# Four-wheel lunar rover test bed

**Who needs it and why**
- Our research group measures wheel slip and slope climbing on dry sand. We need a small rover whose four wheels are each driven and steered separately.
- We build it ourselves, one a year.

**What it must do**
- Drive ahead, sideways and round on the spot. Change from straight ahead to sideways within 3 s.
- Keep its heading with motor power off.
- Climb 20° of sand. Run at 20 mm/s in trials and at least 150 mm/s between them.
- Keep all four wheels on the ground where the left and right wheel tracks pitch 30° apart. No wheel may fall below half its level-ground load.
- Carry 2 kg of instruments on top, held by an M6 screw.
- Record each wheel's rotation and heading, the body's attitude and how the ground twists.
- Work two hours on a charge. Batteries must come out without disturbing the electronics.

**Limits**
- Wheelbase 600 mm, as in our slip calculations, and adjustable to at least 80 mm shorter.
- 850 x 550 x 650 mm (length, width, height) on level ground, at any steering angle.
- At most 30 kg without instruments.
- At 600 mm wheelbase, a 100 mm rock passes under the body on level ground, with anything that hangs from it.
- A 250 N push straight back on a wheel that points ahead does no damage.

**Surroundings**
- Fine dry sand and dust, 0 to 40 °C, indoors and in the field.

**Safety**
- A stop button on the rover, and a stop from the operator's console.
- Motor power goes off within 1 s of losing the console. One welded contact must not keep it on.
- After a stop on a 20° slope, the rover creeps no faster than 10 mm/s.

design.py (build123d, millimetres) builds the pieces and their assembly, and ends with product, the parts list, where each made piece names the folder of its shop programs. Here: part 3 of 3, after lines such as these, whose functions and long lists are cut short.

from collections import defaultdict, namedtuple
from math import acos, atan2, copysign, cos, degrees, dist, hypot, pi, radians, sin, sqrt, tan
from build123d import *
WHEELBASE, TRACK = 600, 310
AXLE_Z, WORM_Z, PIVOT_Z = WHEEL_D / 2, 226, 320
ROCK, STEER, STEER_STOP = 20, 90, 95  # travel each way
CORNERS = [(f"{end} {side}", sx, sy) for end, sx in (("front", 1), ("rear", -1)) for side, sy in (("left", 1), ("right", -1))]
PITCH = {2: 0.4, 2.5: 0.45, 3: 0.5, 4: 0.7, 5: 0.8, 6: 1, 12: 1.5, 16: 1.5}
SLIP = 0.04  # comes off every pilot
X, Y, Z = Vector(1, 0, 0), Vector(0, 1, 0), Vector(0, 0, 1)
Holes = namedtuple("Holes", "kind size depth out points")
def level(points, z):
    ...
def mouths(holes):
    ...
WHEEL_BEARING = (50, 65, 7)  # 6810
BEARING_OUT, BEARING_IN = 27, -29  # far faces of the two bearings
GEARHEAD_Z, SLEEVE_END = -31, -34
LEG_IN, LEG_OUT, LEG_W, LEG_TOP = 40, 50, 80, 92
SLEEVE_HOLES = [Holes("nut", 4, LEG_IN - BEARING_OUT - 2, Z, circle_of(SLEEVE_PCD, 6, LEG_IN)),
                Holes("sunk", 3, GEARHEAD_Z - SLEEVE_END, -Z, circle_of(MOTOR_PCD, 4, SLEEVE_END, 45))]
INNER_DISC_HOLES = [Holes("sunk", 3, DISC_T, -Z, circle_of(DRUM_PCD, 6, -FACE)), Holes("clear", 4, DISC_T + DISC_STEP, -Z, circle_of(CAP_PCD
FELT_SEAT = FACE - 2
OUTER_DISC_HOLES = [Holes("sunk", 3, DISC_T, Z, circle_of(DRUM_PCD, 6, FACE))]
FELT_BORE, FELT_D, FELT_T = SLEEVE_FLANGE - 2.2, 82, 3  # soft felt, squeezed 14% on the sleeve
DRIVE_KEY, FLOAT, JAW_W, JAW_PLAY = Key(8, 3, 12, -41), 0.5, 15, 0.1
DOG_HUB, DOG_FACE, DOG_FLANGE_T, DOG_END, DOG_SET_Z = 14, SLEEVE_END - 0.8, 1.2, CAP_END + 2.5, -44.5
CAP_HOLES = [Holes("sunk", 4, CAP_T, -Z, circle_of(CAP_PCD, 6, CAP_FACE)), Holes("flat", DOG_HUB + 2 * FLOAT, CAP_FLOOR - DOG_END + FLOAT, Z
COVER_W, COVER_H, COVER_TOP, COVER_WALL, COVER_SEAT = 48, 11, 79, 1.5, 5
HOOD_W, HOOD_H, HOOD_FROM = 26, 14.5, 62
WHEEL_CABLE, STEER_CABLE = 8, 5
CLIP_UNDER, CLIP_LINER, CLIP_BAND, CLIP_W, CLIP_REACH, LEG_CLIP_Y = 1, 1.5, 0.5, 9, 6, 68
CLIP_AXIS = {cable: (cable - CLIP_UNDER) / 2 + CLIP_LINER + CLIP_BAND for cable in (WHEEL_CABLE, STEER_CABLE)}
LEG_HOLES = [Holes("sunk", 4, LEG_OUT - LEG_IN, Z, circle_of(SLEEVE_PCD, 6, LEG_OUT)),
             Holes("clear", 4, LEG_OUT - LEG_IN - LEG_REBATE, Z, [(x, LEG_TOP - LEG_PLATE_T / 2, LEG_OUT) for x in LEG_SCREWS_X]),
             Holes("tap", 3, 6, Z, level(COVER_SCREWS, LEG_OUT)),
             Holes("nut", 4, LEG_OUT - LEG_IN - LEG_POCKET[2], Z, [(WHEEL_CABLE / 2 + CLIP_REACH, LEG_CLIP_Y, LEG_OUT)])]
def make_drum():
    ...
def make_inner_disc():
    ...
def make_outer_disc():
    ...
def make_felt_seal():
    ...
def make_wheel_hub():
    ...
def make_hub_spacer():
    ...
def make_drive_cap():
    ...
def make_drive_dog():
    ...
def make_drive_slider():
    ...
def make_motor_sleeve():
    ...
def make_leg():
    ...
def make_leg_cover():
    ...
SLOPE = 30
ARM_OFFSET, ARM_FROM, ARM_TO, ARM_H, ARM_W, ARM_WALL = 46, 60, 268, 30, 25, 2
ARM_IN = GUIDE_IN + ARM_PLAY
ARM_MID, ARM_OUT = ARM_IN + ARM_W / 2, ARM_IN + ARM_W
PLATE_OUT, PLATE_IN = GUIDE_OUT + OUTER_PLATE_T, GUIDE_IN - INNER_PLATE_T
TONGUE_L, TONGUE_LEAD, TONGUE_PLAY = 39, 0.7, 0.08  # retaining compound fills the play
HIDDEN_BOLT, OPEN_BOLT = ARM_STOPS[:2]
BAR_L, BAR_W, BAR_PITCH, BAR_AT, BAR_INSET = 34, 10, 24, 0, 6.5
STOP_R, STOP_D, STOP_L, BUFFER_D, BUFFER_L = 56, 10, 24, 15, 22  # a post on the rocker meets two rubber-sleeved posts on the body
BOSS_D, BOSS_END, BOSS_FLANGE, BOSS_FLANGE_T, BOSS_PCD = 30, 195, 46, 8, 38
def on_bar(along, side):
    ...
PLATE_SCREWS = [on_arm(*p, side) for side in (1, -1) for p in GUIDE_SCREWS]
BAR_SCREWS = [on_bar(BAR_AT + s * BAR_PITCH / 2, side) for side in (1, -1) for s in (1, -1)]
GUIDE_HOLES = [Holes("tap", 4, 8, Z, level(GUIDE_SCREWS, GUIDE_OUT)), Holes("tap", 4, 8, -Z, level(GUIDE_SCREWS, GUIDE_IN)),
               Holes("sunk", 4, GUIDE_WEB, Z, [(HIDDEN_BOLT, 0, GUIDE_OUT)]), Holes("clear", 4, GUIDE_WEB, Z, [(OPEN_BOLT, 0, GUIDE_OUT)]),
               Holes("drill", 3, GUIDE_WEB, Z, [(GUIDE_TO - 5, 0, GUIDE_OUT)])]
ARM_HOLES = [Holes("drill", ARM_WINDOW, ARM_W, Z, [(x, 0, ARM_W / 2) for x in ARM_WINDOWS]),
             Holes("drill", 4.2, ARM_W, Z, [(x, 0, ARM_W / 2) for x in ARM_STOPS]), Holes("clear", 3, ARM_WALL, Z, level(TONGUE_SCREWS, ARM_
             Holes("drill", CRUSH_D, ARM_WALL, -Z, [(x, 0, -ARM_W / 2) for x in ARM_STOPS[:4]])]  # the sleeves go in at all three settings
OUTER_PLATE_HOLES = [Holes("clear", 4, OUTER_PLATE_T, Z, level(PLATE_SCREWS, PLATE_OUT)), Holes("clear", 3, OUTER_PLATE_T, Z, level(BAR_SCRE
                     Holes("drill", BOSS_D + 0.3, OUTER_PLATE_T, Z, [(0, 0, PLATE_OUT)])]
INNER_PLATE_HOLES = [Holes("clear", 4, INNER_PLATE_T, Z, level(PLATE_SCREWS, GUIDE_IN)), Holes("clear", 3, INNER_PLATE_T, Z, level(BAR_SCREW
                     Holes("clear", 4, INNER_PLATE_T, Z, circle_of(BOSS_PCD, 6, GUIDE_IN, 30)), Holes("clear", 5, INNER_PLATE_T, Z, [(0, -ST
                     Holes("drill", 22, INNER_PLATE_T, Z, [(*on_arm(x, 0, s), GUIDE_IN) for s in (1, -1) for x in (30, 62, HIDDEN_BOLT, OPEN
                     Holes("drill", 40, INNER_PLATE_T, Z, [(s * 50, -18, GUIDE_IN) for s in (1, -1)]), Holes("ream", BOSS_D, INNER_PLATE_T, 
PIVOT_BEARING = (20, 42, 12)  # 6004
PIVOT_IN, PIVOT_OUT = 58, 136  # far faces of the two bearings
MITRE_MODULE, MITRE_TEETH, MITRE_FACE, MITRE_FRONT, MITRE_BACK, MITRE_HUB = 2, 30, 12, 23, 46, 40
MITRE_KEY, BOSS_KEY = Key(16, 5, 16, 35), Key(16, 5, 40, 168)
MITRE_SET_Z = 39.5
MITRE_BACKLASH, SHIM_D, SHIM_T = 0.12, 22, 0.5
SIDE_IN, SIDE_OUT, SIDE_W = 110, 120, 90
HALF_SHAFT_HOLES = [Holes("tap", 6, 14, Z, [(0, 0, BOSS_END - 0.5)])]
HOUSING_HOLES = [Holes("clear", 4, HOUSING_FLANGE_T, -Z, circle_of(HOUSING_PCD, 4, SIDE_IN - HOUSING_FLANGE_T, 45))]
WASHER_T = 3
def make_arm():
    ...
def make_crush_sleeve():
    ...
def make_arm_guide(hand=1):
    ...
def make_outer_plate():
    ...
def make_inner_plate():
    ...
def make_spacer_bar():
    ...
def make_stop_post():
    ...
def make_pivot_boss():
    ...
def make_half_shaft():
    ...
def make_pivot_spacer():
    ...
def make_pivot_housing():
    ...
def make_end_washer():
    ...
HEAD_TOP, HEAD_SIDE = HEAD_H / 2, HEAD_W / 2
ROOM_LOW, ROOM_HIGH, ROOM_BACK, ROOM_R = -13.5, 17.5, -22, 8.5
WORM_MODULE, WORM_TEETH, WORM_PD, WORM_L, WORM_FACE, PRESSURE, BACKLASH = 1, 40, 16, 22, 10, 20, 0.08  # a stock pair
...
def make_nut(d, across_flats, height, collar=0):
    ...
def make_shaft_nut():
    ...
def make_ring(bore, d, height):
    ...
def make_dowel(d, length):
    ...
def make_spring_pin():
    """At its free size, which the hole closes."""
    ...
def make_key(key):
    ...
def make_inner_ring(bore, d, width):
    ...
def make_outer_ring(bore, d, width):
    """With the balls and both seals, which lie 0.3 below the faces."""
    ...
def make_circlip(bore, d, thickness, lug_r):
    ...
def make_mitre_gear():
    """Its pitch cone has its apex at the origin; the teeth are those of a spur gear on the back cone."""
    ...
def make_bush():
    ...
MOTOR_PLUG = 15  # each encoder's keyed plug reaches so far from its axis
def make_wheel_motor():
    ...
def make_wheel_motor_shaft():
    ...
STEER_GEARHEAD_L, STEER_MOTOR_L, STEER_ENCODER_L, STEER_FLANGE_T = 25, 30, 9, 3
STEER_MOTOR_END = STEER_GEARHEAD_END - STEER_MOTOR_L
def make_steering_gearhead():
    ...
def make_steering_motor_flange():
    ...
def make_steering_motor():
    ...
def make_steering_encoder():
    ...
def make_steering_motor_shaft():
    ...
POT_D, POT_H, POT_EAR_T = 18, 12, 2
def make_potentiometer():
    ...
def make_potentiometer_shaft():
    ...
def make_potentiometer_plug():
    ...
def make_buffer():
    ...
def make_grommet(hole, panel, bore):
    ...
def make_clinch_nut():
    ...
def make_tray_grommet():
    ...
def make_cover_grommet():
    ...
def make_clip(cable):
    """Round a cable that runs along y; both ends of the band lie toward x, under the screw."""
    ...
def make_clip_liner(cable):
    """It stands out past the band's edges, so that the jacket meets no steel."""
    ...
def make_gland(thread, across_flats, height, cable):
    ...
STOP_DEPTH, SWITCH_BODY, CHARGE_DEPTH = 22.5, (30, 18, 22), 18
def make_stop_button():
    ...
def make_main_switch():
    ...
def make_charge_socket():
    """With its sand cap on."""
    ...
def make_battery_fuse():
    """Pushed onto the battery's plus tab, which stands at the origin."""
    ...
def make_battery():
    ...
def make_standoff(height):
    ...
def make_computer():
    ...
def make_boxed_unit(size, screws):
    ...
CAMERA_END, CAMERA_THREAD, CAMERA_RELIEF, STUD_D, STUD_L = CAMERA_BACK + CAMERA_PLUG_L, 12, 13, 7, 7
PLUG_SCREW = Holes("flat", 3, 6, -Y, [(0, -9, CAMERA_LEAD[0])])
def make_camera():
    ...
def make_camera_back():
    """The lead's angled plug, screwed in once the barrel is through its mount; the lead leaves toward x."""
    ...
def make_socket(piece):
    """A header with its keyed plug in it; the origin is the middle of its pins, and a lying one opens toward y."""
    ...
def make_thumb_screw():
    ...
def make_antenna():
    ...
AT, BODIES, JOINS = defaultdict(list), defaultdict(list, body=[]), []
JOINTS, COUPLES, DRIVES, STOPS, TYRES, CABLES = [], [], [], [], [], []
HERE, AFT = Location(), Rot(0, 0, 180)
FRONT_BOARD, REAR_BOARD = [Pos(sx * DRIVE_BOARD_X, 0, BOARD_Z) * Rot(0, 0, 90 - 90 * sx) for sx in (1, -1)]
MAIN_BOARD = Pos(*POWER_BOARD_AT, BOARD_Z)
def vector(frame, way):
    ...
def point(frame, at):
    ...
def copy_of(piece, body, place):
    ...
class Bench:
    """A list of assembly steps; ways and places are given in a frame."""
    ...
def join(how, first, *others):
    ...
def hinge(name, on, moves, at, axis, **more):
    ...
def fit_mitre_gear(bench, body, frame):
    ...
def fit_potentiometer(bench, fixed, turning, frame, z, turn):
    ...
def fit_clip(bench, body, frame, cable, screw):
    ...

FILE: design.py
def fit_wheel(corner, axle):
    leg, wheel, bench = f"{corner} leg", f"{corner} wheel", Bench(f"{corner} wheel unit")
    sleeve = bench.put("Motor sleeve", leg, axle)
    motor = bench.unit([("Wheel motor", leg), ("Wheel motor shaft", wheel)], axle, Z, 100)
    bench.screws("Countersunk screw M3x8", leg, axle, SLEEVE_HOLES[1])
    bench.put("Drive dog", wheel, axle, -Z, 20)
    bench.put("Set screw M3x3", wheel, axle, -X, 20, Plane(origin=(SLIP / 4 - DRIVE_KEY.shaft / 2 - 3, 0, DOG_SET_Z), z_dir=-X).location)
    inside = Bench(f"{corner} hub")
    hub = inside.put("Wheel hub", wheel, axle)
    first = inside.bearing(6810, leg, wheel, axle, BEARING_OUT - 7, -Z, 70)
    inside.put("Hub spacer", wheel, axle, -Z, 70)
    second = inside.bearing(6810, leg, wheel, axle, BEARING_IN, -Z, 20)
    bench.group(inside, axle, -Z, 90)
    join("press", hub, first[1], second[1])
    join("snap", sleeve, bench.put("Circlip 50", leg, axle, -Z, 25, Pos(0, 0, BEARING_IN - 2)))
    bench.put("Inner disc", wheel, axle, -Z, 25)
    bench.put("Drive slider", wheel, axle, -Z, 20)
    bench.put("Drive cap", wheel, axle, -Z, 25)
    bench.screws("Countersunk screw M4x16", wheel, axle, CAP_HOLES[0])
    drum = bench.put("Drum", wheel, axle, Z, 100, Rot(0, 180 * (axle.position.Y > 0), 0))
    bench.screws("Countersunk screw M3x10", wheel, axle, INNER_DISC_HOLES[0])
    lid = Bench(f"{corner} outer disc")
    join("glue", lid.put("Outer disc", wheel, axle), lid.put("Felt seal", wheel, axle, -Z, 10, Pos(0, 0, FELT_SEAT - FELT_T)))
    bench.group(lid, axle, Z, 30)
    bench.screws("Countersunk screw M3x10", wheel, axle, OUTER_DISC_HOLES[0])
    bench.put("Leg", leg, axle, Z, 25)
    bench.screws("Countersunk screw M4x16", leg, axle, LEG_HOLES[0])
    fit_clip(bench, leg, axle * Pos(0, LEG_CLIP_Y, LEG_OUT), WHEEL_CABLE, "Button screw M4x5")
    cover, leg_face = Bench(f"{corner} leg cover"), axle * Pos(0, 0, LEG_OUT)
    join("press", cover.put("Leg cover", leg, leg_face), cover.put("Cover grommet", leg, leg_face, -Z, 15))
    bench.group(cover, axle, Z, 15)
    bench.screws("Button screw M3x10", leg, axle, LEG_HOLES[2], COVER_SEAT)
    hinge(wheel, leg, wheel, axle.position, Y)
    # 41 mN m x 196 x 0.75, less 0.3 for the felt, gives 5.7 N m; the driver's 2.1 A limit gives 10.2
    DRIVES.append({"joint": wheel, "by": motor, "rated": 5, "peak": 10, "speed": 160})
    TYRES.append([wheel, drum])
    return bench

def fit_corner(corner, rocker, sx, sy):
    leg, worm_body, bench = f"{corner} leg", f"{corner} worm", Bench(f"{corner} corner")
    centre = Vector(sx * WHEELBASE / 2, sy * TRACK / 2, WORM_Z)
    housing, upright, keyed = [Plane(origin=centre, x_dir=way, z_dir=Z).location for way in (sx * X, sy * X, sy * Y)]
    screw_axis = Plane(origin=centre + X * (sx * WORM_X), x_dir=sx * X, z_dir=sy * Y).location
    axle = Plane(origin=(centre.X, centre.Y, AXLE_Z), x_dir=-sy * X, z_dir=sy * Y).location

    head = bench.put("Steering housing A" if sx == sy else "Steering housing B", rocker, housing)
    gear = bench.put("Worm wheel", leg, keyed, -sx * sy * Y, 90)
    spindle = Bench(f"{corner} steering shaft")
    spindle.put("Steering shaft", leg, keyed)
    lower = spindle.bearing(6002, leg, rocker, keyed, -HEAD_TOP, Z, 70)
    spindle.put("Shaft spacer", leg, keyed, Z, 60, Pos(0, 0, LOWER_TOP))
    spindle.key(WORM_WHEEL_KEY, leg, keyed)
    bench.group(spindle, keyed, -Z, 70)
    bench.put("Shaft spacer", leg, keyed, Z, 25, Pos(0, 0, WORM_WHEEL_HIGH))
    upper = bench.bearing(6901, leg, rocker, keyed, ROOM_HIGH, Z, 25)
    bench.put("Shaft nut", leg, keyed, Z, 15, Pos(0, 0, SHAFT_NUT_Z))
    join("press", head, lower[1], upper[1])
    bench.put("Stop cap", rocker, upright, -Z, 35)
    bench.screws("Countersunk screw M3x12", rocker, upright, STOP_CAP_HOLES[0])
    bench.key(FLANGE_KEY, leg, keyed)
    pinned = Bench(f"{corner} flange")
    flange = pinned.put("Steering flange", leg, keyed)
    join("press", flange, pinned.put("Dowel 4x12", leg, keyed, Z, 15, Pos(-PIN_R, 0, FLANGE_TOP - PIN_DEPTH)))
    bench.group(pinned, keyed, -Z, 30)
    bench.put("End washer", leg, keyed, -Z, 20, Pos(0, 0, FLANGE_SEAT) * Rot(180, 0, 0))
    bench.screws("Cap screw M6x16", leg, keyed, STEER_SHAFT_HOLES[0], WASHER_T + 0.5)
    join("press", flange, bench.put("Dowel 4x12", leg, keyed, -Z, 15, Pos(FLANGE_PCD / 2, 0, FLANGE_LOW - 6)))
    bench.put("Leg plate", leg, upright, -Z, 20)
    bench.screws("Countersunk screw M5x20", leg, upright, LEG_PLATE_HOLES[0])

    screw = Bench(f"{corner} worm unit")
    worm_shaft = screw.put("Worm shaft", worm_body, screw_axis)
    worm = screw.put("Worm", worm_body, screw_axis, Z, 45)
    pin = screw.put("Spring pin 3x12", worm_body, screw_axis, X, 15, Plane(origin=(-WORM_PIN_L / 2, 0, WORM_PIN_Z), z_dir=X).location)
    near = screw.bearing(6001, worm_body, rocker, screw_axis, WORM_RING, -Z, 15)
    join("snap", worm_shaft, screw.put("Circlip 12", worm_body, screw_axis, -Z, 10, Pos(0, 0, WORM_RING - 1)))
    end = screw.bearing(686, worm_body, rocker, screw_axis, WORM_SHOULDER, Z, 10)
    join("press", worm_shaft, pin, end[0], near[0])
    join("press", worm, pin)
    bench.group(screw, screw_axis, -Z, 60)
    bench.steps[-1].update(lead=WORM_LEAD, at=list(screw_axis.position))
    bench.put("Worm cap", rocker, screw_axis, -Z, 15)
    motor = bench.unit([("Steering motor flange", rocker), ("Steering motor shaft", worm_body), ("Steering gearhead", rocker), ("Steering motor", rocker),
                        ("Steering encoder", rocker)], screw_axis, -Z, 25)
    bench.screws("Cap screw M3x16", rocker, screw_axis, WORM_CAP_HOLES[0], STEER_FLANGE_T)
    bench.put("Set screw M3x5", worm_body, screw_axis, X, 25, Plane(origin=(WORM_BORE / 2 + 4.5, 0, WORM_SET_Z), z_dir=X).location)
    fit_clip(bench, rocker, Plane(origin=centre + Vector(sx * HEAD_CLIP_X, -sy * HEAD_SIDE), x_dir=-Z, z_dir=-sy * Y).location, STEER_CABLE, "Button screw M4x10")
    bench.put("Sensor block", rocker, upright, Z, 20)
    bench.screws("Cap screw M2.5x16", rocker, upright, BLOCK_HOLES[0], -BLOCK_SINK)
    fit_potentiometer(bench, rocker, leg, upright, BLOCK_TOP, -90)
    bench.screws("Button screw M3x5", rocker, Pos(centre), Holes("tap", 3, 0, sy * Y, [(sx * x, sy * y, z) for x, y, z in HEAD_HOLES[5].points]))
    bench.group(fit_wheel(corner, axle), axle, Z, 100)
    bench.screws("Button screw M4x16", leg, axle, LEG_HOLES[1])

    steering = f"{corner} steering"
    hinge(steering, rocker, leg, centre, Z, range=[-STEER, STEER])
    hinge(worm_body, rocker, worm_body, screw_axis.position, Y)
    COUPLES.append({"follows": worm_body, "drive": steering, "ratio": -WORM_TEETH * sx, "between": [worm, gear]})
    # 12 mN m x 28 x 0.8 x 40 x 0.34 (at friction 0.11) gives 3.7 N m, and the driver's 1.14 A limit 8; the worm locks itself
    DRIVES.append({"joint": steering, "by": motor[:2], "rated": 3.5, "peak": 8, "speed": 50})
    return bench, head


def fit_pivot(rocker, frame):
    bench, spindle = Bench(f"{rocker} pivot"), Bench(f"{rocker} half shaft")
    housing = bench.put("Pivot housing", "body", frame)
    spindle.put("Half shaft", rocker, frame)
    first = spindle.bearing(6004, rocker, "body", frame, PIVOT_IN, Z, 145)
    spindle.put("Pivot spacer", rocker, frame, Z, 130)
    second = spindle.bearing(6004, rocker, "body", frame, PIVOT_OUT - 12, Z, 80)
    bench.group(spindle, frame, -Z, 150)
    join("press", housing, first[1], second[1])
    join("snap", housing, bench.put("Circlip 42", "body", frame, -Z, 40, Pos(0, 0, PIVOT_IN - 1.75)))
    plate = bench.put("Side plate", "body", frame, Z, 95)
    join("press", plate, *bench.put("Dowel 4x12", "body", frame, Y, 10, [p * Pos(0, 0, -DOWEL_DEPTH) for p in mouths(SIDE_HOLES[5])]))
    bench.screws("Cap screw M4x12", "body", frame, HOUSING_HOLES[0])
    feet = [Pos(*p) for p in level(SIDE_HOLES[1].points, SIDE_OUT)]
    posts = bench.put("Stop post", "body", frame, Z, 10, [foot * Rot(180, 0, 0) for foot in feet])
    bench.screws("Cap screw M5x20", "body", frame, SIDE_HOLES[1])
    buffers = bench.put("Rocker buffer", "body", frame, Z, 30, feet)
    JOINS.extend([post, buffer, "press"] for post, buffer in zip(posts, buffers))
    bench.put("Gear shim", rocker, frame, -Z, 30, Pos(0, 0, MITRE_BACK))
    bench.key(MITRE_KEY, rocker, frame)
    gear = fit_mitre_gear(bench, rocker, frame)
    bench.key(BOSS_KEY, rocker, frame)
    return bench, plate, gear, buffers


def fit_rocker(side, rocker, frame, sy):
    bench = Bench(f"{rocker} unit")
    bench.put("Inner plate", rocker, frame)
    bench.put("Pivot boss", rocker, frame, -Z, 55)
    bench.screws("Cap screw M4x12", rocker, frame, INNER_PLATE_HOLES[2])
    post = bench.put("Stop post", rocker, frame, -Z, 10, Pos(0, -STOP_R, PLATE_IN))
    bench.screws("Cap screw M5x12", rocker, frame, INNER_PLATE_HOLES[3])
    arms, tubes = {}, {}
    for hand in (1, -1):
        guide = frame * Rot(0, 0, -hand * SLOPE) * Pos(0, ARM_OFFSET, 0)
        arms[hand] = arm = guide * Rot(0, 0, 90 - 90 * hand)
        bench.put("Arm guide A" if hand > 0 else "Arm guide B", rocker, guide, Z, 10)
        bench.put("Spacer bar", rocker, frame, Z, 10, Pos(*on_bar(BAR_AT, hand)) * Rot(0, 0, hand * SLOPE))
    for screw, points in (("Button screw M4x10", PLATE_SCREWS), ("Button screw M3x10", BAR_SCREWS)):
        bench.screws(screw, rocker, frame, Holes("clear", 0, 0, -Z, level(points, PLATE_IN)))
    for hand, arm in arms.items():
        tubes[hand] = bench.put("Arm", rocker, arm, X, 100, Pos(0, 0, ARM_MID))
        bench.put("Crush sleeve", rocker, arm, -Z, 30, [Pos(x, 0, ARM_IN) for x in (HIDDEN_BOLT, OPEN_BOLT)])
        bench.screws("Countersunk screw M4x40", rocker, arm, GUIDE_HOLES[2])
        bench.screws("Button screw M4x40", rocker, arm, GUIDE_HOLES[3])
        for piece, z in (("Washer M4", ARM_IN), ("Lock nut M4", ARM_IN - 0.8)):
            bench.put(piece, rocker, arm, -Z, 15, [Pos(x, 0, z) * Rot(180, 0, 0) for x in (HIDDEN_BOLT, OPEN_BOLT)])
    bench.put("Outer plate", rocker, frame, Z, 20)
    bench.screws("Button screw M4x10", rocker, frame, OUTER_PLATE_HOLES[0])
    bench.screws("Button screw M3x10", rocker, frame, OUTER_PLATE_HOLES[1])
    for end, sx in (("front", 1), ("rear", -1)):
        arm, (corner, head) = arms[-sx * sy], fit_corner(f"{end} {side}", rocker, sx, sy)
        bench.group(corner, arm, X, TONGUE_L + 10)
        join("glue", tubes[-sx * sy], head)
        bench.screws("Button screw M3x10", rocker, arm * Pos(0, 0, ARM_MID), ARM_HOLES[2])
    return bench, post


def fit_tray():
    bench = Bench("tray unit")
    join("press", bench.put("Tray", "body", HERE), *bench.put("Tray grommet", "body", HERE, Z, 10, [Pos(*p) for p in level(TRAY_SLOTS, TRAY_TOP)]))
    bench.put("Standoff", "body", HERE, Z, 10, [Pos(*p) for p in STANDOFFS])
    bench.put("Computer standoff", "body", HERE, Z, 10, [Pos(*p) for p in COMPUTER_STANDOFFS])
    bench.put("Converter", "body", HERE, Z, 10, Pos(*CONVERTER_AT, TRAY_TOP))
    bench.put("Attitude sensor", "body", HERE, Z, 10, Pos(*GYRO_AT, TRAY_TOP))
    bench.screws("Cap screw M3x6", "body", HERE, Holes("nut", 3, 0, Z, UNIT_SCREWS), 2)
    return bench


def fit_switch_box():
    bench, (stop, switch, charge) = Bench("switch box unit"), [mouths(holes)[0] for holes in BOX_HOLES[:3]]
    bench.put("Switch box", "body", HERE)
    bench.put("Main switch", "body", Plane(origin=switch.position, x_dir=X, z_dir=Y).location, path=[[0, -22.5, 0], [0, 0, 35]])
    bench.put("Main switch nut", "body", switch, Z, 25)
    for piece, frame, depth in (("Stop button", stop, STOP_DEPTH), ("Charge socket", charge, CHARGE_DEPTH)):
        bench.put(piece, "body", frame, Z, depth + 5)
        bench.put(piece + " nut", "body", frame, at=Pos(0, 0, -BOX_WALL - 3), path=[vector(frame, Z * (2 - depth)), [0, 0, 35]])
    return bench


def fit_rear_stop_box():
    bench, stop = Bench("rear stop box unit"), AFT * mouths(BOX_HOLES[0])[0]
    bench.put("Rear stop box", "body", AFT)
    bench.put("Stop button", "body", stop, Z, STOP_DEPTH + 5)
    bench.put("Stop button nut", "body", stop, at=Pos(0, 0, -BOX_WALL - 3), path=[vector(stop, Z * (2 - STOP_DEPTH)), [0, 0, 35]])
    return bench


def fit_rover():
    bench = Bench()
    floor = bench.put("Floor", "body", HERE)
    differential, idler = Bench("differential"), Rot(0, 0, 90)
    carrier = differential.put("Differential carrier", "body", HERE)
    join("press", carrier, differential.put("Idler bush", "body", HERE, Z, 30, Pos(0, 0, CARRIER_TOP)))
    differential.put("Idler shaft", "idler", idler, -Z, 120)
    differential.key(IDLER_KEY, "idler", idler)
    idler_gear = fit_mitre_gear(differential, "idler", Plane(origin=(0, 0, PIVOT_Z), x_dir=Y, z_dir=-Z).location)
    bench.group(differential, HERE, Z, 10)
    sides = {}
    for side, sy in (("left", 1), ("right", -1)):
        rocker, frame = f"{side} rocker", Plane(origin=(0, 0, PIVOT_Z), x_dir=-sy * X, z_dir=sy * Y).location
        pivot, plate, gear, buffers = fit_pivot(rocker, frame)
        bench.group(pivot, frame, Z, 100)
        join("press", plate, *bench.put("Dowel 4x12", "body", frame, -Y, 15, [p * Pos(0, 0, -DOWEL_DEPTH) for p in mouths(SIDE_HOLES[4])]))
        sides[side] = (rocker, frame, sy, gear, buffers)
    bench.put("Corner post", "body", HERE, Z, 10, [Pos(*p) * Rot(0, 0, 90 - 90 * copysign(1, p[0])) for p in level(POSTS, FLOOR_TOP)])
    bench.put("Tray post", "body", HERE, Z, 10, [Pos(*p) for p in level(TRAY_POSTS, FLOOR_TOP)])
    bench.screws("Button screw M4x12", "body", HERE, FLOOR_HOLES[0])
    bench.put("Side rail", "body", HERE, Z, 10, [Pos(*p) for p in SIDE_RAILS])
    bench.put("End rail", "body", HERE, Z, 10, [Pos(*p) * Rot(0, 0, 90) for p in END_RAILS])
    bench.screws("Button screw M3x10", "body", HERE, FLOOR_HOLES[1])
    bench.put("Gland M16", "body", HERE, Z, 12, [Pos(*p) for p in WHEEL_GLANDS])
    bench.put("Gland M12", "body", HERE, Z, 12, [Pos(*p) for p in STEER_GLANDS])
    join("press", floor, *bench.put("Floor grommet", "body", HERE, Z, 12, [Pos(*BOX_WIRES), Pos(*REAR_WIRES)]))
    for sx in (1, -1):
        bay = Pos(sx * BATTERY_X, 0, FLOOR_TOP)
        bench.screws("Button screw M4x16", "body", bay, Holes("nut", 4, 0, -Z, level(STRAP_SCREWS, -FLOOR_T)))
        join("glue", bench.put("Battery nest", "body", bay, Z, 15), bench.put("Battery liner", "body", bay, Z, 10))
        battery = bench.put("Battery", "body", bay, Z, 110)
        if sx > 0:
            join("press", battery, bench.put("Battery fuse", "body", bay, Z, 10, Pos(TERMINAL_X, TERMINAL_Y, BATTERY[2])))
        strap = Bench(f"battery strap {sx}")
        join("glue", strap.put("Battery strap", "body", bay, at=Pos(0, 0, NEST_T)), strap.put("Battery pad", "body", bay, -Z, 10, Pos(0, 0, NEST_T + STRAP_HIGH)))
        bench.group(strap, bay, Z, 110)
        bench.put("Lock nut M4", "body", bay, Z, 12, [Pos(*p) for p in level(STRAP_SCREWS, NEST_T + STRAP_T)])
    bench.group(fit_switch_box(), HERE, -Z, 10)
    bench.screws("Button screw M4x10", "body", HERE, BOX_HOLES[3])
    bench.group(fit_rear_stop_box(), HERE, -Z, 10)
    bench.screws("Button screw M4x10", "body", AFT, REAR_BOX_HOLES[1])
    bench.group(fit_tray(), HERE, Z, 50)
    bench.screws("Button screw M4x12", "body", HERE, TRAY_HOLES[0])
    bench.put("Idler steady", "body", HERE, Z, 15)
    bench.screws("Cap screw M3x16", "body", HERE, STEADY_HOLES[1])
    fit_potentiometer(bench, "body", "idler", HERE, STEADY_TOP, 90)
    for piece, frame, sockets in (("Drive board", FRONT_BOARD, DRIVE_SOCKETS), ("Drive board", REAR_BOARD, DRIVE_SOCKETS), ("Power board", MAIN_BOARD, POWER_SOCKETS)):
        card = Bench(f"{piece} {len(AT[piece]) + 1}")
        board = card.put(piece, "body", frame)
        for socket, x, y in sockets.values():
            join("solder", board, card.put(socket, "body", frame, Z, 10, Pos(x, y, BOARD_T) * Rot(0, 0, 180 * (socket in SOCKET_PEGS and y < 0))))
        bench.group(card, HERE, Z, 20)
    bench.put("Computer", "body", HERE, Z, 20, Pos(*COMPUTER_AT, COMPUTER_Z))
    for points, height in ((STANDOFFS, STANDOFF_H), (COMPUTER_STANDOFFS, COMPUTER_STANDOFF_H)):
        bench.screws("Cap screw M3x6", "body", HERE, Holes("tap", 3, 0, Z, points), height + BOARD_T)
    top = bench.put("Top frame", "body", HERE, Z, 10)
    bench.screws("Countersunk screw M4x12", "body", HERE, TOP_HOLES[0])
    lower = bench.put("Magnet", "body", HERE, Z, 10, [Pos(x, y, z - 6) for x, y, z in MAGNETS])
    join("glue", top, *lower)
    for end in (HERE, AFT):
        bench.put("Skin", "body", end, X, 150)
        for holes in SKIN_HOLES:
            bench.screws("Button screw M3x5", "body", end, holes)

    lid, camera = Bench("deck unit"), Pos(*CAMERA_AT, DECK_TOP)
    deck = lid.put("Deck", "body", HERE)
    upper = lid.put("Magnet", "body", HERE, -Z, 10, [Pos(x, y, z - 3) for x, y, z in MAGNETS])
    join("glue", deck, *upper)
    JOINS.extend([a, b, "magnet"] for a, b in zip(lower, upper))
    join("press", deck, *lid.put("Grommet", "body", HERE, -Z, 10, mouths(DECK_HOLES[1])), lid.put("Payload nut", "body", HERE, -Z, 10, mouths(DECK_HOLES[2])))
    lid.put("Camera mount", "body", camera, Z, 10)
    lid.put("Antenna", "body", HERE, Z, 10, Pos(*ANTENNA_AT, DECK_TOP))
    lid.screws("Cap screw M3x6", "body", HERE, DECK_HOLES[0])
    sight = camera * Plane(origin=(0, 0, CAMERA_Z), x_dir=-Z, z_dir=X).location
    join("glue", *lid.step([copy_of("Camera", "body", sight), copy_of("Camera glass", "body", sight * Pos(0, 0, CAMERA_FRONT - 1.5))], sight, Z, 60))
    join("press", *lid.step([copy_of("Camera back", "body", sight), copy_of("Camera stud", "body", sight * Pos(0, 0, CAMERA_BACK - STUD_L))], sight, -Z, 15))
    lid.screws("Button screw M3x5", "body", sight, PLUG_SCREW)
    lid.put("Thumb screw", "body", camera, Z, 25, Pos(0, 0, MOUNT_H + 6))
    lid.screws("Button screw M4x6", "body", camera, MOUNT_HOLES[2], 6 - (MOUNT_W - CAMERA_BODY + 0.1) / 2)
    bench.group(lid, HERE, Z, 20)

    for side, (rocker, frame, sy, gear, buffers) in sides.items():
        swings = {"range": [-ROCK, ROCK], "holds_by": "load"} if sy > 0 else {}
        hinge(rocker, "body", rocker, frame.position, Y, **swings)
        unit, post = fit_rocker(side, rocker, frame, sy)
        bench.group(unit, frame, Z, 250)
        bench.put("End washer", rocker, frame, Z, 10, Pos(0, 0, BOSS_END))
        bench.screws("Button screw M6x16", rocker, frame, HALF_SHAFT_HOLES[0], WASHER_T + 0.5)
        if sy > 0:
            hinge("idler", "body", "idler", frame.position, Z)
            COUPLES.append({"follows": "idler", "drive": rocker, "ratio": 1, "between": [idler_gear, gear]})
            STOPS.extend({"joint": rocker, "at": s * ROCK, "between": [post, buffer]} for s, buffer in zip((1, -1), buffers))
        else:
            COUPLES.append({"follows": rocker, "drive": "idler", "ratio": -1, "between": [gear, idler_gear]})
    return bench.steps


# ---------------------------------------------------------------- cables
def cable(d, finish, *runs):
    CABLES.append({"d": d, "finish": finish, "through": [[body, [round(v, 2) for v in at], [round(v, 4) for v in Vector(way).normalized()]] for run in runs for body, at, way in run]})


def laid(body, radius, *points):
    """Straight runs between the points, with bends of that radius."""
    points = [Vector(p) for p in points]
    ways = [(b - a).normalized() for a, b in zip(points, points[1:])]
    run = [(body, points[0], ways[0])]
    for corner, before, after in zip(points[1:], ways, ways[1:]):
        half = radians(before.get_angle(after)) / 2
        if half > 0.01:
            middle = corner + (after - before).normalized() * radius * (1 / cos(half) - 1)
            run += [(body, corner - before * radius * tan(half), before), (body, middle, before + after), (body, corner + after * radius * tan(half), after)]
    run.append((body, points[-1], ways[-1]))
    return [here for k, here in enumerate(run) if k == 0 or (here[1] - run[k - 1][1]).length > 1]


def hanging(before, after, *points):
    """A free loop through (body, point) between two runs."""
    spots = [before[-1][1], *[Vector(p) for _, p in points], after[0][1]]
    return [*before, *[(body, b, (b - a).normalized() + (c - b).normalized()) for (body, _), a, b, c in zip(points, spots, spots[1:], spots[2:])], *after]


def socket_top(frame, socket):
    return Vector(point(frame, (*socket[1:], BOARD_T + SOCKET_SIZE[socket[0]][2])))


def jumper(d, finish, start, end, *under):
    """A lead that arches under the deck from one socket down into another, or through the tray and on."""
    lane = max(start.Z, Vector(end).Z, BOARD_Z + BOARD_T + SOCKET_L) + 3.1 * d + 1.5
    cable(d, finish, laid("body", 3.1 * d, start, *level([tuple(start), tuple(end)], lane), end, *under))


def lay_corner_cables(corner, rocker, sx, sy):
    leg, flip = f"{corner} leg", lambda x, y, z: Vector(sx * x, sy * y, z)
    axis_x, axis_y, plug_z = WHEELBASE / 2, TRACK / 2, BOARD_Z + BOARD_T + SOCKET_T / 2

    def from_board(socket, gland, d):
        x, y = DRIVE_BOARD_X + socket[1], socket[2] + SOCKET_L
        return laid("body", 3.2 * d, flip(x, y, plug_z), flip(x, gland[1], plug_z), flip(x, gland[1], plug_z - 32), flip(*gland[:2], FLOOR_TOP + 40), flip(*gland[:2], FLOOR_LOW - 6))

    cover_y = axis_y + LEG_OUT + CLIP_AXIS[WHEEL_CABLE]
    into_leg = laid(leg, 0, flip(axis_x, cover_y, AXLE_Z + COVER_TOP + 8), flip(axis_x, cover_y, AXLE_Z + HOOD_FROM)) \
        + laid(leg, 0, flip(axis_x, cover_y - 1, AXLE_Z + HOOD_FROM - HOOD_W), flip(axis_x, cover_y - 1, AXLE_Z + MOTOR_PLUG))
    # each wheel loop is 350 long and each steering loop 190, enough for full lock at either rocker stop
    if sx == sy:
        loop = [("body", flip(130, 100, 186)), ("body", flip(129, 146, 148)), (rocker, flip(155, 196, 146)), (rocker, flip(206, 210, 172)), (leg, flip(256, 210, 197)), (leg, flip(289, 209, 191))]
    else:
        loop = [("body", flip(133, 104, 175)), ("body", flip(143, 140, 130)), (rocker, flip(178, 184, 130)), (rocker, flip(220, 204, 166)), (leg, flip(258, 208, 196)), (leg, flip(289, 209, 191))]
    cable(WHEEL_CABLE, "#cfd0dc rubber", hanging(from_board(DRIVE_SOCKETS["J4"], WHEEL_GLANDS[0], WHEEL_CABLE), into_leg, *loop))

    worm_x, tail_y = axis_x + WORM_X, axis_y + STEER_MOTOR_END - STEER_ENCODER_L / 2
    clip_y, plug_x = axis_y - HEAD_SIDE - CLIP_AXIS[STEER_CABLE], worm_x - MOTOR_PLUG
    into_encoder = laid(rocker, 3.1 * STEER_CABLE, *[flip(x, y, WORM_Z) for x, y in ((256, clip_y), (290, clip_y), (290, tail_y), (plug_x, tail_y))])
    cable(STEER_CABLE, "#c9bcc4 rubber", hanging(from_board(DRIVE_SOCKETS["J5"], STEER_GLANDS[0], STEER_CABLE), into_encoder,
                                               ("body", flip(161, 93, 186)), ("body", flip(186, 100, 160)), (rocker, flip(212, 112, 180)), (rocker, flip(230, 121, 214))))
    plug_top = WORM_Z + BLOCK_TOP + POT_H + 2.5
    cable(2, "#8c2f39 rubber", laid(rocker, 7, flip(axis_x - 5.5, axis_y, plug_top), flip(axis_x - 24, axis_y, plug_top), flip(axis_x - 24, 122, WORM_Z + 30),
                                    flip(plug_x + 2, tail_y, WORM_Z + 20), flip(plug_x + 2, tail_y, WORM_Z + 5)))

def lay_body_cables():
    power = {name: socket_top(MAIN_BOARD, socket) for name, socket in POWER_SOCKETS.items()}
    front, rear = [{name: socket_top(frame, socket) for name, socket in DRIVE_SOCKETS.items()} for frame in (FRONT_BOARD, REAR_BOARD)]
    header = lambda x: Vector(COMPUTER_AT[0] + x, COMPUTER_AT[1] - 38, COMPUTER_Z + BOARD_T + HEADER_H)
    edge = lambda y: Vector(COMPUTER_AT[0] + 38, COMPUTER_AT[1] + y, COMPUTER_Z + BOARD_T + HEADER_H)
    converter = lambda y: Vector(CONVERTER_AT[0], CONVERTER_AT[1] + y, TRAY_TOP + CONVERTER[2])
    (front_x, front_y), (rear_x, rear_y) = TRAY_SLOTS
    tab_z, under, outer, inner = FLOOR_TOP + BATTERY[2] + 4, TRAY_LOW - 7, BATTERY_X + TERMINAL_X, BATTERY_X - TERMINAL_X - TERMINAL[0] / 2

    for s, slot, end, finish in ((1, (front_x + 11, front_y), TERMINAL_Y + TERMINAL[1] - FUSE_HOLDER[1], "red rubber"), (-1, (rear_x - 8, rear_y), TERMINAL_Y - TERMINAL[1] / 2, "black rubber")):
        jumper(3, finish, power["J1"] + X * (s * BATTERY_PIN_PITCH / 2), (*slot, under), (s * outer, slot[1], under), (s * outer, end, tab_z))
    cable(3, "blue rubber", laid("body", 30, (inner, TERMINAL_Y, tab_z), (15, TERMINAL_Y, under + 3), (-15, TERMINAL_Y, under + 3), (-inner, TERMINAL_Y, tab_z)))
    # from J2 down between battery and differential, and through the floor to the terminals of the stop button, the main switch and the charge socket
    stop, switch, charge = [Vector(holes.points[0]) - holes.out * depth for holes, depth in zip(BOX_HOLES, (STOP_DEPTH, BOX_WALL + SWITCH_BODY[2] + 2.5, CHARGE_DEPTH - 4))]
    duct_z = FLOOR_LOW - (DUCT_H - BOX_WALL) / 2
    to_stop = [(BOX_WIRES[0] + 16, BOX_WIRES[1] - 3.5, BOX_Z), (DUCT[0][0] - 14, DUCT[0][1], duct_z), *level(DUCT, duct_z), (stop.X - 9, POD_Y, BOX_Z), stop]
    for d, finish, pin, beside, run in ((3, "yellow rubber", 0, -3.5, to_stop), (4, "red rubber", 6, 0, [(switch.X, BOX_WIRES[1], BOX_Z), switch]),
                                        (3, "black rubber", -6, 3.5, [charge + Z.cross(BOX_HOLES[2].out) * 5])):
        x, y = BOX_WIRES[0], BOX_WIRES[1] + beside
        jumper(d, finish, power["J2"] + X * pin, (front_x - 13, front_y + beside, PIVOT_Z + beside / 2), (x, y, FLOOR_TOP + 30 + beside / 2), (x, y, BOX_Z), *run)
    # the rear button's lead passes under the camera's and down through the rear slot; beside J2 it is spliced in series with the front one's
    start, (x, y, _) = power["J2"] - X * 9.2, REAR_WIRES
    cable(3, "yellow rubber", laid("body", 9.3, start, start + Z * 12, (rear_x + 13, rear_y, start.Z + 1.4), (rear_x + 13, rear_y, PIVOT_Z), (x, y, FLOOR_TOP + 30),
                                   (x, y, duct_z), (-REAR_DUCT[1][0], y, duct_z), (9 - stop.X, y, BOX_Z), (-stop.X, y, BOX_Z)))
    jumper(4, "red rubber", power["J5"], front["J1"])
    jumper(4, "red rubber", power["J4"], rear["J1"])
    jumper(3, "red rubber", power["J6"], converter(-18))
    jumper(3, "yellow rubber", converter(18), edge(20))
    jumper(3, "grey rubber", power["J7"], header(10))
    jumper(3, "grey rubber", header(28), front["J2"])
    jumper(3, "grey rubber", header(-28), rear["J2"])
    jumper(2.5, "grey rubber", Vector(*GYRO_AT, TRAY_TOP + GYRO[2]), header(-10))
    jumper(2, "#8c2f39 rubber", Vector(0, 0, STEADY_TOP + POT_H + 5), front["J3"])
    # the antenna's and the camera's leads lie in loops, so that the deck can be lifted and they can be unplugged
    for d, start, top, loop, end in ((2, DECK_HOLES[1].points[0], DECK_TOP, [(20, 96), (84, 96), (84, 52)], edge(-4)),
                                     (2.5, DECK_HOLES[1].points[1], DECK_TOP + CAMERA_Z - CAMERA_RELIEF, [(-18.5, -88), (-84, -88), (-84, -8), (-53, -8)], header(-19))):
        cable(d, "black rubber", laid("body", 3.1 * d, (*start[:2], top), *level([start, *loop, tuple(end)], DECK_LOW - 9), end))


def lay_cables():
    lay_body_cables()
    for name, sx, sy in CORNERS:
        lay_corner_cables(name, name.split()[1] + " rocker", sx, sy)
    return CABLES


def copies(piece, shape):
    return [place * shape for place in AT[piece]]


def screws(piece):
    return copies(piece, make_screw(piece))


def sockets(piece):
    return copies(piece, make_socket(piece))


if __name__ == "__main__":
    order = fit_rover()
    assembly = Compound(children=[
        *copies("Floor", make_floor()),  # Floor
        *copies("Differential carrier", make_differential_carrier()),  # Differential carrier
        *copies("Idler bush", make_bush()),  # Idler bush
        *copies("Idler shaft", make_idler_shaft()),  # Idler shaft
        *copies("Key 5x16", make_key(MITRE_KEY)),  # Key 5x16
        *copies("Mitre gear", make_mitre_gear()),  # Mitre gear
        *copies("Gear shim", make_ring(MITRE_KEY.shaft + 0.1, SHIM_D, SHIM_T)),  # Gear shim
        *copies("Pivot housing", make_pivot_housing()),  # Pivot housing
        *copies("Half shaft", make_half_shaft()),  # Half shaft
        *copies("Bearing 6004 inner ring", make_inner_ring(*PIVOT_BEARING)),  # Bearing 6004 inner ring
        *copies("Bearing 6004 outer ring", make_outer_ring(*PIVOT_BEARING)),  # Bearing 6004 outer ring
        *copies("Pivot spacer", make_pivot_spacer()),  # Pivot spacer
        *copies("Circlip 42", make_circlip(37, 44.5, 1.75, 18)),  # Circlip 42
        *copies("Side plate", make_side_plate()),  # Side plate
        *copies("Stop post", make_stop_post()),  # Stop post
        *copies("Rocker buffer", make_buffer()),  # Rocker buffer
        *copies("Key 5x40", make_key(BOSS_KEY)),  # Key 5x40
        *copies("Corner post", make_corner_post()),  # Corner post
        *copies("Tray post", make_tray_post()),  # Tray post
        *copies("Side rail", make_side_rail()),  # Side rail
        *copies("End rail", make_end_rail()),  # End rail
        *copies("Gland M16", make_gland(16, 19, 25, WHEEL_CABLE)),  # Gland M16
        *copies("Gland M12", make_gland(12, 15, 22, STEER_CABLE)),  # Gland M12
        *copies("Floor grommet", make_grommet(BOX_WIRES_D, FLOOR_T, 11)),  # Floor grommet
        *copies("Switch box", make_switch_box()),  # Switch box
        *copies("Rear stop box", make_rear_stop_box()),  # Rear stop box
        *copies("Main switch", make_main_switch()),  # Main switch
        *copies("Main switch nut", make_nut(12, 15, 3)),  # Main switch nut
        *copies("Stop button", make_stop_button()),  # Stop button
        *copies("Stop button nut", make_nut(16, 19, 3)),  # Stop button nut
        *copies("Charge socket", make_charge_socket()),  # Charge socket
        *copies("Charge socket nut", make_nut(12, 14, 3)),  # Charge socket nut
        *copies("Battery nest", make_battery_nest()),  # Battery nest
        *copies("Battery liner", make_battery_liner()),  # Battery liner
        *copies("Battery", make_battery()),  # Battery
        *copies("Battery fuse", make_battery_fuse()),  # Battery fuse
        *copies("Battery strap", make_battery_strap()),  # Battery strap
        *copies("Battery pad", make_battery_pad()),  # Battery pad
        *copies("Lock nut M4", make_nut(4, 7, 3.2, 1.8)),  # Lock nut M4
        *copies("Tray", make_tray()),  # Tray
        *copies("Tray grommet", make_tray_grommet()),  # Tray grommet
        *copies("Standoff", make_standoff(STANDOFF_H)),  # Standoff
        *copies("Computer standoff", make_standoff(COMPUTER_STANDOFF_H)),  # Computer standoff
        *copies("Converter", make_boxed_unit(CONVERTER, CONVERTER_SCREWS)),  # Converter
        *copies("Attitude sensor", make_boxed_unit(GYRO, GYRO_SCREWS)),  # Attitude sensor
        *copies("Idler steady", make_idler_steady()),  # Idler steady
        *copies("Potentiometer", make_potentiometer()),  # Potentiometer
        *copies("Potentiometer shaft", make_potentiometer_shaft()),  # Potentiometer shaft
        *copies("Potentiometer plug", make_potentiometer_plug()),  # Potentiometer plug
        *copies("Drive board", make_drive_board()),  # Drive board
        *sockets("Socket 2 way"),  # Socket 2 way
        *sockets("Socket 4 way"),  # Socket 4 way
        *sockets("Socket 6 way"),  # Socket 6 way
        *sockets("Socket 10 way"),  # Socket 10 way
        *sockets("Socket 12 way"),  # Socket 12 way
        *sockets("Battery socket"),  # Battery socket
        *sockets("Bus socket"),  # Bus socket
        *sockets("Sensor socket"),  # Sensor socket
        *sockets("Watchdog socket"),  # Watchdog socket
        *copies("Power board", make_power_board()),  # Power board
        *copies("Computer", make_computer()),  # Computer
        *copies("Top frame", make_top_frame()),  # Top frame
        *copies("Magnet", make_ring(0, 8, 3)),  # Magnet
        *copies("Skin", make_skin()),  # Skin
        *copies("Deck", make_deck()),  # Deck
        *copies("Grommet", make_grommet(GROMMET_D, DECK_T, 2.8)),  # Grommet
        *copies("Payload nut", make_clinch_nut()),  # Payload nut
        *copies("Camera mount", make_camera_mount()),  # Camera mount
        *copies("Antenna", make_antenna()),  # Antenna
        *copies("Camera", make_camera()),  # Camera
        *copies("Camera glass", make_ring(0, LENS_D, 1)),  # Camera glass
        *copies("Camera back", make_camera_back()),  # Camera back
        *copies("Camera stud", make_dowel(STUD_D, STUD_L + 1)),  # Camera stud
        *copies("Thumb screw", make_thumb_screw()),  # Thumb screw
        *copies("Inner plate", make_inner_plate()),  # Inner plate
        *copies("Pivot boss", make_pivot_boss()),  # Pivot boss
        *copies("Arm guide A", make_arm_guide()),  # Arm guide A
        *copies("Spacer bar", make_spacer_bar()),  # Spacer bar
        *copies("Arm guide B", make_arm_guide(-1)),  # Arm guide B
        *copies("Arm", make_arm()),  # Arm
        *copies("Crush sleeve", make_crush_sleeve()),  # Crush sleeve
        *copies("Washer M4", make_ring(4.3, 9, 0.8)),  # Washer M4
        *copies("Outer plate", make_outer_plate()),  # Outer plate
        *copies("Steering housing A", make_steering_housing()),  # Steering housing A
        *copies("Worm wheel", make_worm_wheel()),  # Worm wheel
        *copies("Steering shaft", make_steering_shaft()),  # Steering shaft
        *copies("Bearing 6002 inner ring", make_inner_ring(*LOWER_BEARING)),  # Bearing 6002 inner ring
        *copies("Bearing 6002 outer ring", make_outer_ring(*LOWER_BEARING)),  # Bearing 6002 outer ring
        *copies("Shaft spacer", make_shaft_spacer()),  # Shaft spacer
        *copies("Key 4x18", make_key(WORM_WHEEL_KEY)),  # Key 4x18
        *copies("Bearing 6901 inner ring", make_inner_ring(*UPPER_BEARING)),  # Bearing 6901 inner ring
        *copies("Bearing 6901 outer ring", make_outer_ring(*UPPER_BEARING)),  # Bearing 6901 outer ring
        *copies("Shaft nut", make_shaft_nut()),  # Shaft nut
        *copies("Stop cap", make_stop_cap()),  # Stop cap
        *copies("Dowel 4x12", make_dowel(4, 12)),  # Dowel 4x12
        *copies("Key 5x14", make_key(FLANGE_KEY)),  # Key 5x14
        *copies("Steering flange", make_steering_flange()),  # Steering flange
        *copies("End washer", make_end_washer()),  # End washer
        *copies("Leg plate", make_leg_plate()),  # Leg plate
        *copies("Bearing 686 inner ring", make_inner_ring(*WORM_END_BEARING)),  # Bearing 686 inner ring
        *copies("Bearing 686 outer ring", make_outer_ring(*WORM_END_BEARING)),  # Bearing 686 outer ring
        *copies("Worm shaft", make_worm_shaft()),  # Worm shaft
        *copies("Worm", make_worm()),  # Worm
        *copies("Spring pin 3x12", make_spring_pin()),  # Spring pin 3x12
        *copies("Circlip 12", make_circlip(11.5, 15, 1, 8)),  # Circlip 12
        *copies("Worm cap", make_worm_cap()),  # Worm cap
        *copies("Bearing 6001 inner ring", make_inner_ring(*WORM_MOTOR_BEARING)),  # Bearing 6001 inner ring
        *copies("Bearing 6001 outer ring", make_outer_ring(*WORM_MOTOR_BEARING)),  # Bearing 6001 outer ring
        *copies("Steering motor flange", make_steering_motor_flange()),  # Steering motor flange
        *copies("Steering motor shaft", make_steering_motor_shaft()),  # Steering motor shaft
        *copies("Steering gearhead", make_steering_gearhead()),  # Steering gearhead
        *copies("Steering motor", make_steering_motor()),  # Steering motor
        *copies("Steering encoder", make_steering_encoder()),  # Steering encoder
        *copies("Cable clip 5", make_clip(STEER_CABLE)),  # Cable clip 5
        *copies("Clip liner 5", make_clip_liner(STEER_CABLE)),  # Clip liner 5
        *copies("Sensor block", make_sensor_block()),  # Sensor block
        *copies("Motor sleeve", make_motor_sleeve()),  # Motor sleeve
        *copies("Wheel motor", make_wheel_motor()),  # Wheel motor
        *copies("Wheel motor shaft", make_wheel_motor_shaft()),  # Wheel motor shaft
        *copies("Wheel hub", make_wheel_hub()),  # Wheel hub
        *copies("Bearing 6810 inner ring", make_inner_ring(*WHEEL_BEARING)),  # Bearing 6810 inner ring
        *copies("Bearing 6810 outer ring", make_outer_ring(*WHEEL_BEARING)),  # Bearing 6810 outer ring
        *copies("Hub spacer", make_hub_spacer()),  # Hub spacer
        *copies("Circlip 50", make_circlip(47, 56, 2, 28.2)),  # Circlip 50
        *copies("Inner disc", make_inner_disc()),  # Inner disc
        *copies("Drive dog", make_drive_dog()),  # Drive dog
        *copies("Drive slider", make_drive_slider()),  # Drive slider
        *copies("Drive cap", make_drive_cap()),  # Drive cap
        *copies("Drum", make_drum()),  # Drum
        *copies("Outer disc", make_outer_disc()),  # Outer disc
        *copies("Felt seal", make_felt_seal()),  # Felt seal
        *copies("Leg", make_leg()),  # Leg
        *copies("Cable clip 8", make_clip(WHEEL_CABLE)),  # Cable clip 8
        *copies("Clip liner 8", make_clip_liner(WHEEL_CABLE)),  # Clip liner 8
        *copies("Leg cover", make_leg_cover()),  # Leg cover
        *copies("Cover grommet", make_cover_grommet()),  # Cover grommet
        *copies("Steering housing B", make_steering_housing(-1)),  # Steering housing B
        *screws("Button screw M3x10"),  # Button screw M3x10
        *screws("Button screw M3x5"),  # Button screw M3x5
        *screws("Button screw M4x10"),  # Button screw M4x10
        *screws("Button screw M4x12"),  # Button screw M4x12
        *screws("Button screw M4x16"),  # Button screw M4x16
        *screws("Button screw M4x40"),  # Button screw M4x40
        *screws("Button screw M4x5"),  # Button screw M4x5
        *screws("Button screw M4x6"),  # Button screw M4x6
        *screws("Button screw M6x16"),  # Button screw M6x16
        *screws("Cap screw M2.5x16"),  # Cap screw M2.5x16
        *screws("Cap screw M2x6"),  # Cap screw M2x6
        *screws("Cap screw M3x16"),  # Cap screw M3x16
        *screws("Cap screw M3x6"),  # Cap screw M3x6
        *screws("Cap screw M4x12"),  # Cap screw M4x12
        *screws("Cap screw M5x12"),  # Cap screw M5x12
        *screws("Cap screw M5x20"),  # Cap screw M5x20
        *screws("Cap screw M6x16"),  # Cap screw M6x16
        *screws("Countersunk screw M3x10"),  # Countersunk screw M3x10
        *screws("Countersunk screw M3x12"),  # Countersunk screw M3x12
        *screws("Countersunk screw M3x8"),  # Countersunk screw M3x8
        *screws("Countersunk screw M4x12"),  # Countersunk screw M4x12
        *screws("Countersunk screw M4x16"),  # Countersunk screw M4x16
        *screws("Countersunk screw M4x40"),  # Countersunk screw M4x40
        *screws("Countersunk screw M5x20"),  # Countersunk screw M5x20
        *screws("Set screw M3x3"),  # Set screw M3x3
        *screws("Set screw M3x5"),  # Set screw M3x5
        *screws("Set screw M5x10"),  # Set screw M5x10
    ])

    def made(*names, material="aluminium 6061-T6", finish="aluminium"):
        return {name: {"folder": name.lower().replace(" ", "_"), "material": material, "finish": finish} for name in names}

    def thread(d, start, end, male=False, pitch=None):
        return {"male": male, "d": d, "pitch": pitch or PITCH[d], "from": list(start), "to": list(end)}

    def bought(name, material, finish, grams=None, **more):
        return {"bought": name, "material": material, "finish": finish, **({"grams": grams} if grams else {}), **more}

    wheel_motor = "DC gear motor 24 V 27 W, 196:1, 32 mm, with encoder"
    steering_motor = "DC gear motor 24 V 11 W, 28:1, flange mount, with encoder"
    potentiometer = "conductive plastic potentiometer 5 k, 340 degrees, flange mount"
    camera = "USB colour camera 5 V 1 W with lens"
    sealed_bearings = {6004: PIVOT_BEARING, 6002: LOWER_BEARING, 6901: UPPER_BEARING, 6001: WORM_MOTOR_BEARING, 686: WORM_END_BEARING}
    pieces = {
        **made("Drum", "Inner disc", "Outer disc", "Wheel hub", "Hub spacer", "Motor sleeve", "Leg", "Leg plate", "Steering flange", "Steering housing A", "Steering housing B",
               "Worm cap", "Sensor block", "Arm", "Arm guide A", "Arm guide B", "Outer plate", "Inner plate", "Spacer bar", "Pivot housing", "Pivot spacer", "Floor",
               "Corner post", "Side rail", "End rail", "Differential carrier", "Tray", "Tray post", "Battery nest"),
        **made("Drive cap", "Drive dog", "Pivot boss", material="aluminium 7075-T6"),
        **made("Stop cap", "Top frame", "Camera mount", finish="black paint"),
        **made("Steering shaft", "Half shaft", "Idler shaft", material="stainless steel 420", finish="stainless steel"),
        **made("Idler steady", "Drive slider", material="acetal (POM)", finish="white plastic"),
        **made("Shaft spacer", "Worm shaft", "Stop post", "End washer", "Crush sleeve", material="stainless steel 303", finish="stainless steel"),
        **made("Side plate", finish="gold"),
        **made("Skin", material="aluminium 5052-H32", finish="gold"),
        **made("Deck", material="aluminium 5052-H32", finish="#3f66c8 paint"),
        **made("Battery strap", material="aluminium 5052-H32"),
        **made("Leg cover", material="PA12", finish="#6b7078 plastic"),
        **made("Switch box", "Rear stop box", material="PA12", finish="#6b7078 plastic"),
        **made("Felt seal", material="felt", finish="grey felt"),
        **made("Battery pad", "Battery liner", material="foam", finish="black foam"),
        **made("Drive board", "Power board", material="FR4", finish="green plastic"),
        **{name: {"bought": f"{STANDARD[name.split()[0]]} {name.split()[2]}", "finish": "stainless steel"} for name in AT if name.split()[0] in STANDARD and " screw " in name},
        **{f"Bearing {number} {ring} ring": bought(f"ball bearing {number}-2RS {bore} x {d} x {width}", "bearing steel 100Cr6", "steel")
           for number, (bore, d, width) in sealed_bearings.items() for ring in ("inner", "outer")},
        **{name: bought("parallel key DIN 6885 A " + name.split()[1], "steel C45", "steel") for name in AT if name.startswith("Key")},
        **{name: bought(f"Micro-Fit 3.0 connector, {name[7:]}, 8.5 A, header and keyed plug", "PA6", "black plastic", 3) for name in MICRO_FIT},
        "Battery socket": bought("XT30 connector, 30 A, header and keyed plug", "PA6", "yellow plastic", 2),
        **{name: bought(f"JST {kind} connector, header and keyed plug", "PA6", "white plastic", 1)
           for name, kind in (("Bus socket", "XH 3 way"), ("Watchdog socket", "XH 5 way"), ("Sensor socket", "PH 3 way"))},
        "Bearing 6810 inner ring": bought("ball bearing 6810-2RS C3 50 x 65 x 7", "bearing steel 100Cr6", "steel", 20),
        "Bearing 6810 outer ring": bought("ball bearing 6810-2RS C3 50 x 65 x 7", "bearing steel 100Cr6", "steel", 32),
        "Circlip 50": bought("circlip DIN 471 50 x 2", "spring steel", "blackened steel", flexible=True),
        "Circlip 42": bought("circlip DIN 472 42 x 1.75", "spring steel", "blackened steel", flexible=True),
        "Circlip 12": bought("circlip DIN 471 12 x 1", "spring steel", "blackened steel", flexible=True),
        "Shaft nut": bought("self-locking slotted bearing nut M10 x 0.75, 18 x 5.2", "stainless steel", "stainless steel", threads=[thread(10, (0, 0, 0), (0, 0, 5.2), pitch=0.75)]),
        **{f"{name} {d}": bought(f"rubber-lined P-clip DIN 3016, {d - CLIP_UNDER} x {CLIP_W}", *stuff) for d in (WHEEL_CABLE, STEER_CABLE)
           for name, stuff in (("Cable clip", ("stainless steel", "stainless steel")), ("Clip liner", ("rubber EPDM", "black rubber")))},
        "Lock nut M4": {"bought": "ISO10511 M4"},
        "Washer M4": {"bought": "ISO7089 M4"},
        "Dowel 4x12": bought("hardened dowel ISO 8734 4 x 12", "steel", "steel"),
        "Spring pin 3x12": bought("slotted spring pin ISO 8752 3 x 12", "spring steel", "blackened steel", flexible=True),
        "Payload nut": bought("blind self-clinching nut M6", "stainless steel", "stainless steel", threads=[thread(6, (0, 0, -CLINCH_SHANK), (0, 0, CLINCH_THREAD))]),
        "Magnet": {"bought": "MAGNET 8x3"},
        "Gland M16": {"bought": "GLAND M16"},
        "Gland M12": {"bought": "GLAND M12"},
        "Mitre gear": bought("mitre gear, module 2, 30 teeth, bore 16, teeth case-hardened, keyway timed to the middle of a tooth gap within 0.25 degree", "alloy steel 16MnCr5", "blackened steel",
                             threads=[thread(5, (-MITRE_HUB / 2, 0, MITRE_SET_Z), (-8, 0, MITRE_SET_Z))]),
        "Gear shim": bought("shim ring DIN 988 16 x 22 x 0.5", "steel", "steel"),
        "Worm": bought("stock worm, module 1, one start, right hand, bore 8, hardened and ground", "alloy steel 42CrMo4", "steel"),
        "Worm wheel": bought("stock throated worm wheel, module 1, 40 teeth, bore 12 with keyway", "phosphor bronze", "bronze"),
        "Idler bush": bought("flanged plain bush 16 x 20 x 24, solid bronze", "phosphor bronze", "bronze"),
        "Grommet": bought("split rubber grommet for a 10 hole", "rubber NBR", "black rubber", 0.4),
        "Cover grommet": bought("split slide-in grommet for an 11 slot in a 3 wall, 8 cable", "rubber EPDM", "black rubber", 0.6),
        "Floor grommet": bought("rubber sleeve grommet for a 14 hole", "rubber NBR", "black rubber", 0.6),
        "Tray grommet": bought("oval rubber grommet for a 36 x 16 slot", "rubber NBR", "black rubber", 1),
        "Rocker buffer": bought("rubber tube 9.6 x 15, cut to 22", "rubber EPDM", "black rubber", 3),
        "Wheel motor": bought(wheel_motor, "steel", "blackened steel", 400, threads=[thread(3, p, Vector(p) + Z * 6) for p in level(SLEEVE_HOLES[1].points, GEARHEAD_Z)]),
        "Wheel motor shaft": bought(wheel_motor, "steel", "steel", 15),
        "Steering motor flange": bought(steering_motor, "aluminium", "aluminium", 20),
        "Steering gearhead": bought(steering_motor, "steel", "blackened steel", 100),
        "Steering motor": bought(steering_motor, "steel", "stainless steel", 85),
        "Steering encoder": bought(steering_motor, "PBT", "black plastic", 8),
        "Steering motor shaft": bought(steering_motor, "steel", "steel", 6),
        "Potentiometer": bought(potentiometer, "PBT", "#1f4a40 plastic", 9),
        "Potentiometer shaft": bought(potentiometer, "stainless steel", "stainless steel", 2),
        "Potentiometer plug": bought(potentiometer, "PA6", "white plastic", 1),
        "Battery": bought("LiFePO4 battery 12.8 V 9 Ah 20 A with protection board and thermistor", "ABS", "black plastic", 1250),
        "Battery fuse": bought("in-line blade fuse 32 V 20 A in a holder with a 6.3 receptacle", "PA6", "red plastic", 8),
        "Main switch": bought("sealed toggle switch 30 V 20 A, M12 bush", "PA6", "black plastic", 28, threads=[thread(12, (0, 0, -BOX_WALL), (0, 0, 7), True, 0.75)]),
        "Stop button": bought("latching emergency stop 30 V 3 A, two normally closed contacts, 30 mm mushroom head, M16 bush, IP65", "PA6", "red plastic", 15,
                              threads=[thread(16, (0, 0, 0), (0, 0, -9), True, 1)]),
        "Charge socket": bought("DC charge socket 30 V 5 A with cap, M12 bush", "PA6", "black plastic", 7, threads=[thread(12, (0, 0, 0), (0, 0, -9), True, 1)]),
        **{name + " nut": bought(f"panel nut M{d} x {pitch}", "brass", "nickel", threads=[thread(d, (0, 0, 0), (0, 0, 3), pitch=pitch)])
           for name, d, pitch in (("Main switch", 12, 0.75), ("Stop button", 16, 1), ("Charge socket", 12, 1))},
        **{name: bought(f"hexagon standoff M3 x {h}, male and female", "brass", "brass", threads=[thread(3, (0, 0, 0), (0, 0, -4), True), thread(3, (0, 0, h), (0, 0, h - 5))])
           for name, h in (("Standoff", STANDOFF_H), ("Computer standoff", COMPUTER_STANDOFF_H))},
        "Computer": bought("PC/104 single-board computer 12 V 8 W with wireless LAN and heat sink", "FR4", "green plastic", 180),
        "Converter": bought("DC-DC converter 18-36 V to 12 V 2 A, chassis mount", "aluminium", "black paint", 110),
        "Attitude sensor": bought("inclinometer and yaw gyro module 5 V 0.3 W", "aluminium", "orange paint", 30),
        "Camera": bought(camera, "ABS", "black plastic", 60, threads=[thread(CAMERA_THREAD, (0, 0, CAMERA_END), (0, 0, CAMERA_END + 7), pitch=1)]),
        "Camera glass": bought(camera, "glass", "#9a9a94 plastic", 2),
        "Camera back": bought(camera, "ABS", "black plastic", 4, threads=[thread(CAMERA_THREAD, (0, 0, CAMERA_END), (0, 0, CAMERA_END + 6), True, 1),
                                                                          *[thread(3, p, Vector(p) + Y * PLUG_SCREW.depth) for p in PLUG_SCREW.points]]),
        "Camera stud": bought(camera, "brass", "chrome", 2),
        "Thumb screw": bought("knurled thumb screw M4 x 15", "steel", "black plastic", 8, threads=[thread(4, (0, 0, -4), (0, 0, -19), True)]),
        "Antenna": bought("2.4 GHz rod antenna with foot", "ABS", "white plastic", 45, threads=[thread(3, (0, 0, 0), (0, 0, 8))]),
    }
    spot_turn = degrees(atan2(WHEELBASE, TRACK))
    product = {
        "name": "Four-wheel lunar rover test bed",
        "yearly": 1,
        "pieces": pieces,
        "bodies": dict(BODIES),
        "joins": JOINS,
        "joints": JOINTS,
        "couples": COUPLES,
        "stops": STOPS,
        "drives": DRIVES,
        "rolls": {"along": [1, 0, 0], "wheels": TYRES},
        "carries": [{"on": ["Deck-1"], "newtons": 20}],
        "tools": [{"on": "Deck-1", "at": [0, 0, DECK_TOP], "payload_kg": 2}],
        # Battery rail, 25.6 V 15 A: two batteries in series, each with its own protection -> 20 A fuse on the plus tab -> 1.5 mm2 leads -> power board J1 -> 15 A fuse -> main switch (J2).
        # Motor rail, 25.6 V 13 A peak: relays K1 and K2 in series -> a 7.5 A fuse each for J4 and J5 -> J1 of each drive board, pin to pin. K1 closes first and charges
        # the rail through Q4 and 15 ohm; K2 follows 0.2 s later. The first contacts of the front and rear stop buttons are in series,
        # and so are the second ones (J2, 0.5 A fuses): each pair opens one relay, the second also the precharge; the timer
        # that the computer's heartbeat (J7) restarts opens K1, K2 and Q4 after 0.5 s, and the computer beats only while the operator's console answers.
        # J7 reads back the buttons, the rail and K2, so that a welded contact shows; after a stop the heartbeat waits for the operator's reset.
        # Wheel motors (2.1 A) and their encoders: a DRV8871 and two controller inputs each, by drive board J4 and J6 and the thick pale cables (6 cores).
        # When the motor rail drops, a relay on the drive board shorts each wheel motor; the worms hold the steering.
        # Steering motors (1.14 A), their encoders and potentiometers: likewise by J5 and J7 and the thin pale cables (9 cores); the red lead goes on to the potentiometer.
        # Logic rail, 25.6 V 3 A, on through a stop: 3 A fuse -> J4 and J5 -> 5 V 1 A and 3.3 V on each drive board, for its controller, encoders and potentiometers.
        # 12 V 2 A: logic rail (J6) -> converter -> computer; its grey leads carry RS-485 to J2 of each drive board, where an SM712 clamps both lines.
        # Camera, attitude sensor and antenna: the computer. Rocker potentiometer: J3 of the front drive board. Charger: the capped socket in the switch box -> J2 -> 5 A fuse.
        # There are no holding brakes or fans. Each cable is drawn as one strand, whatever its cores
        "cables": lay_cables(),
        "order": order,  # cables are threaded through their glands and crimped to their plugs before the switch box, skins and leg covers go on
        "show": [{"move": {"roll": 300}, "seconds": 1.5},
                 {"move": {f"{name} steering": -sx * sy * spot_turn for name, sx, sy in CORNERS}, "seconds": 1.2},
                 {"move": {f"{name} steering": STEER for name, sx, sy in CORNERS}, "seconds": 1.6},
                 {"move": {f"{name} steering": 0 for name, sx, sy in CORNERS}, "seconds": 1.2},
                 {"move": {"roll": 0}, "seconds": 1.5}],
        "spec": {"grams": 23800, "volts": 25.6,
                 "loads": [{"joint": "left rocker", "newton_metres": 47}, {"on": "Drum-1", "newtons": 250, "way": [-1, 0, 0]}]},
    }
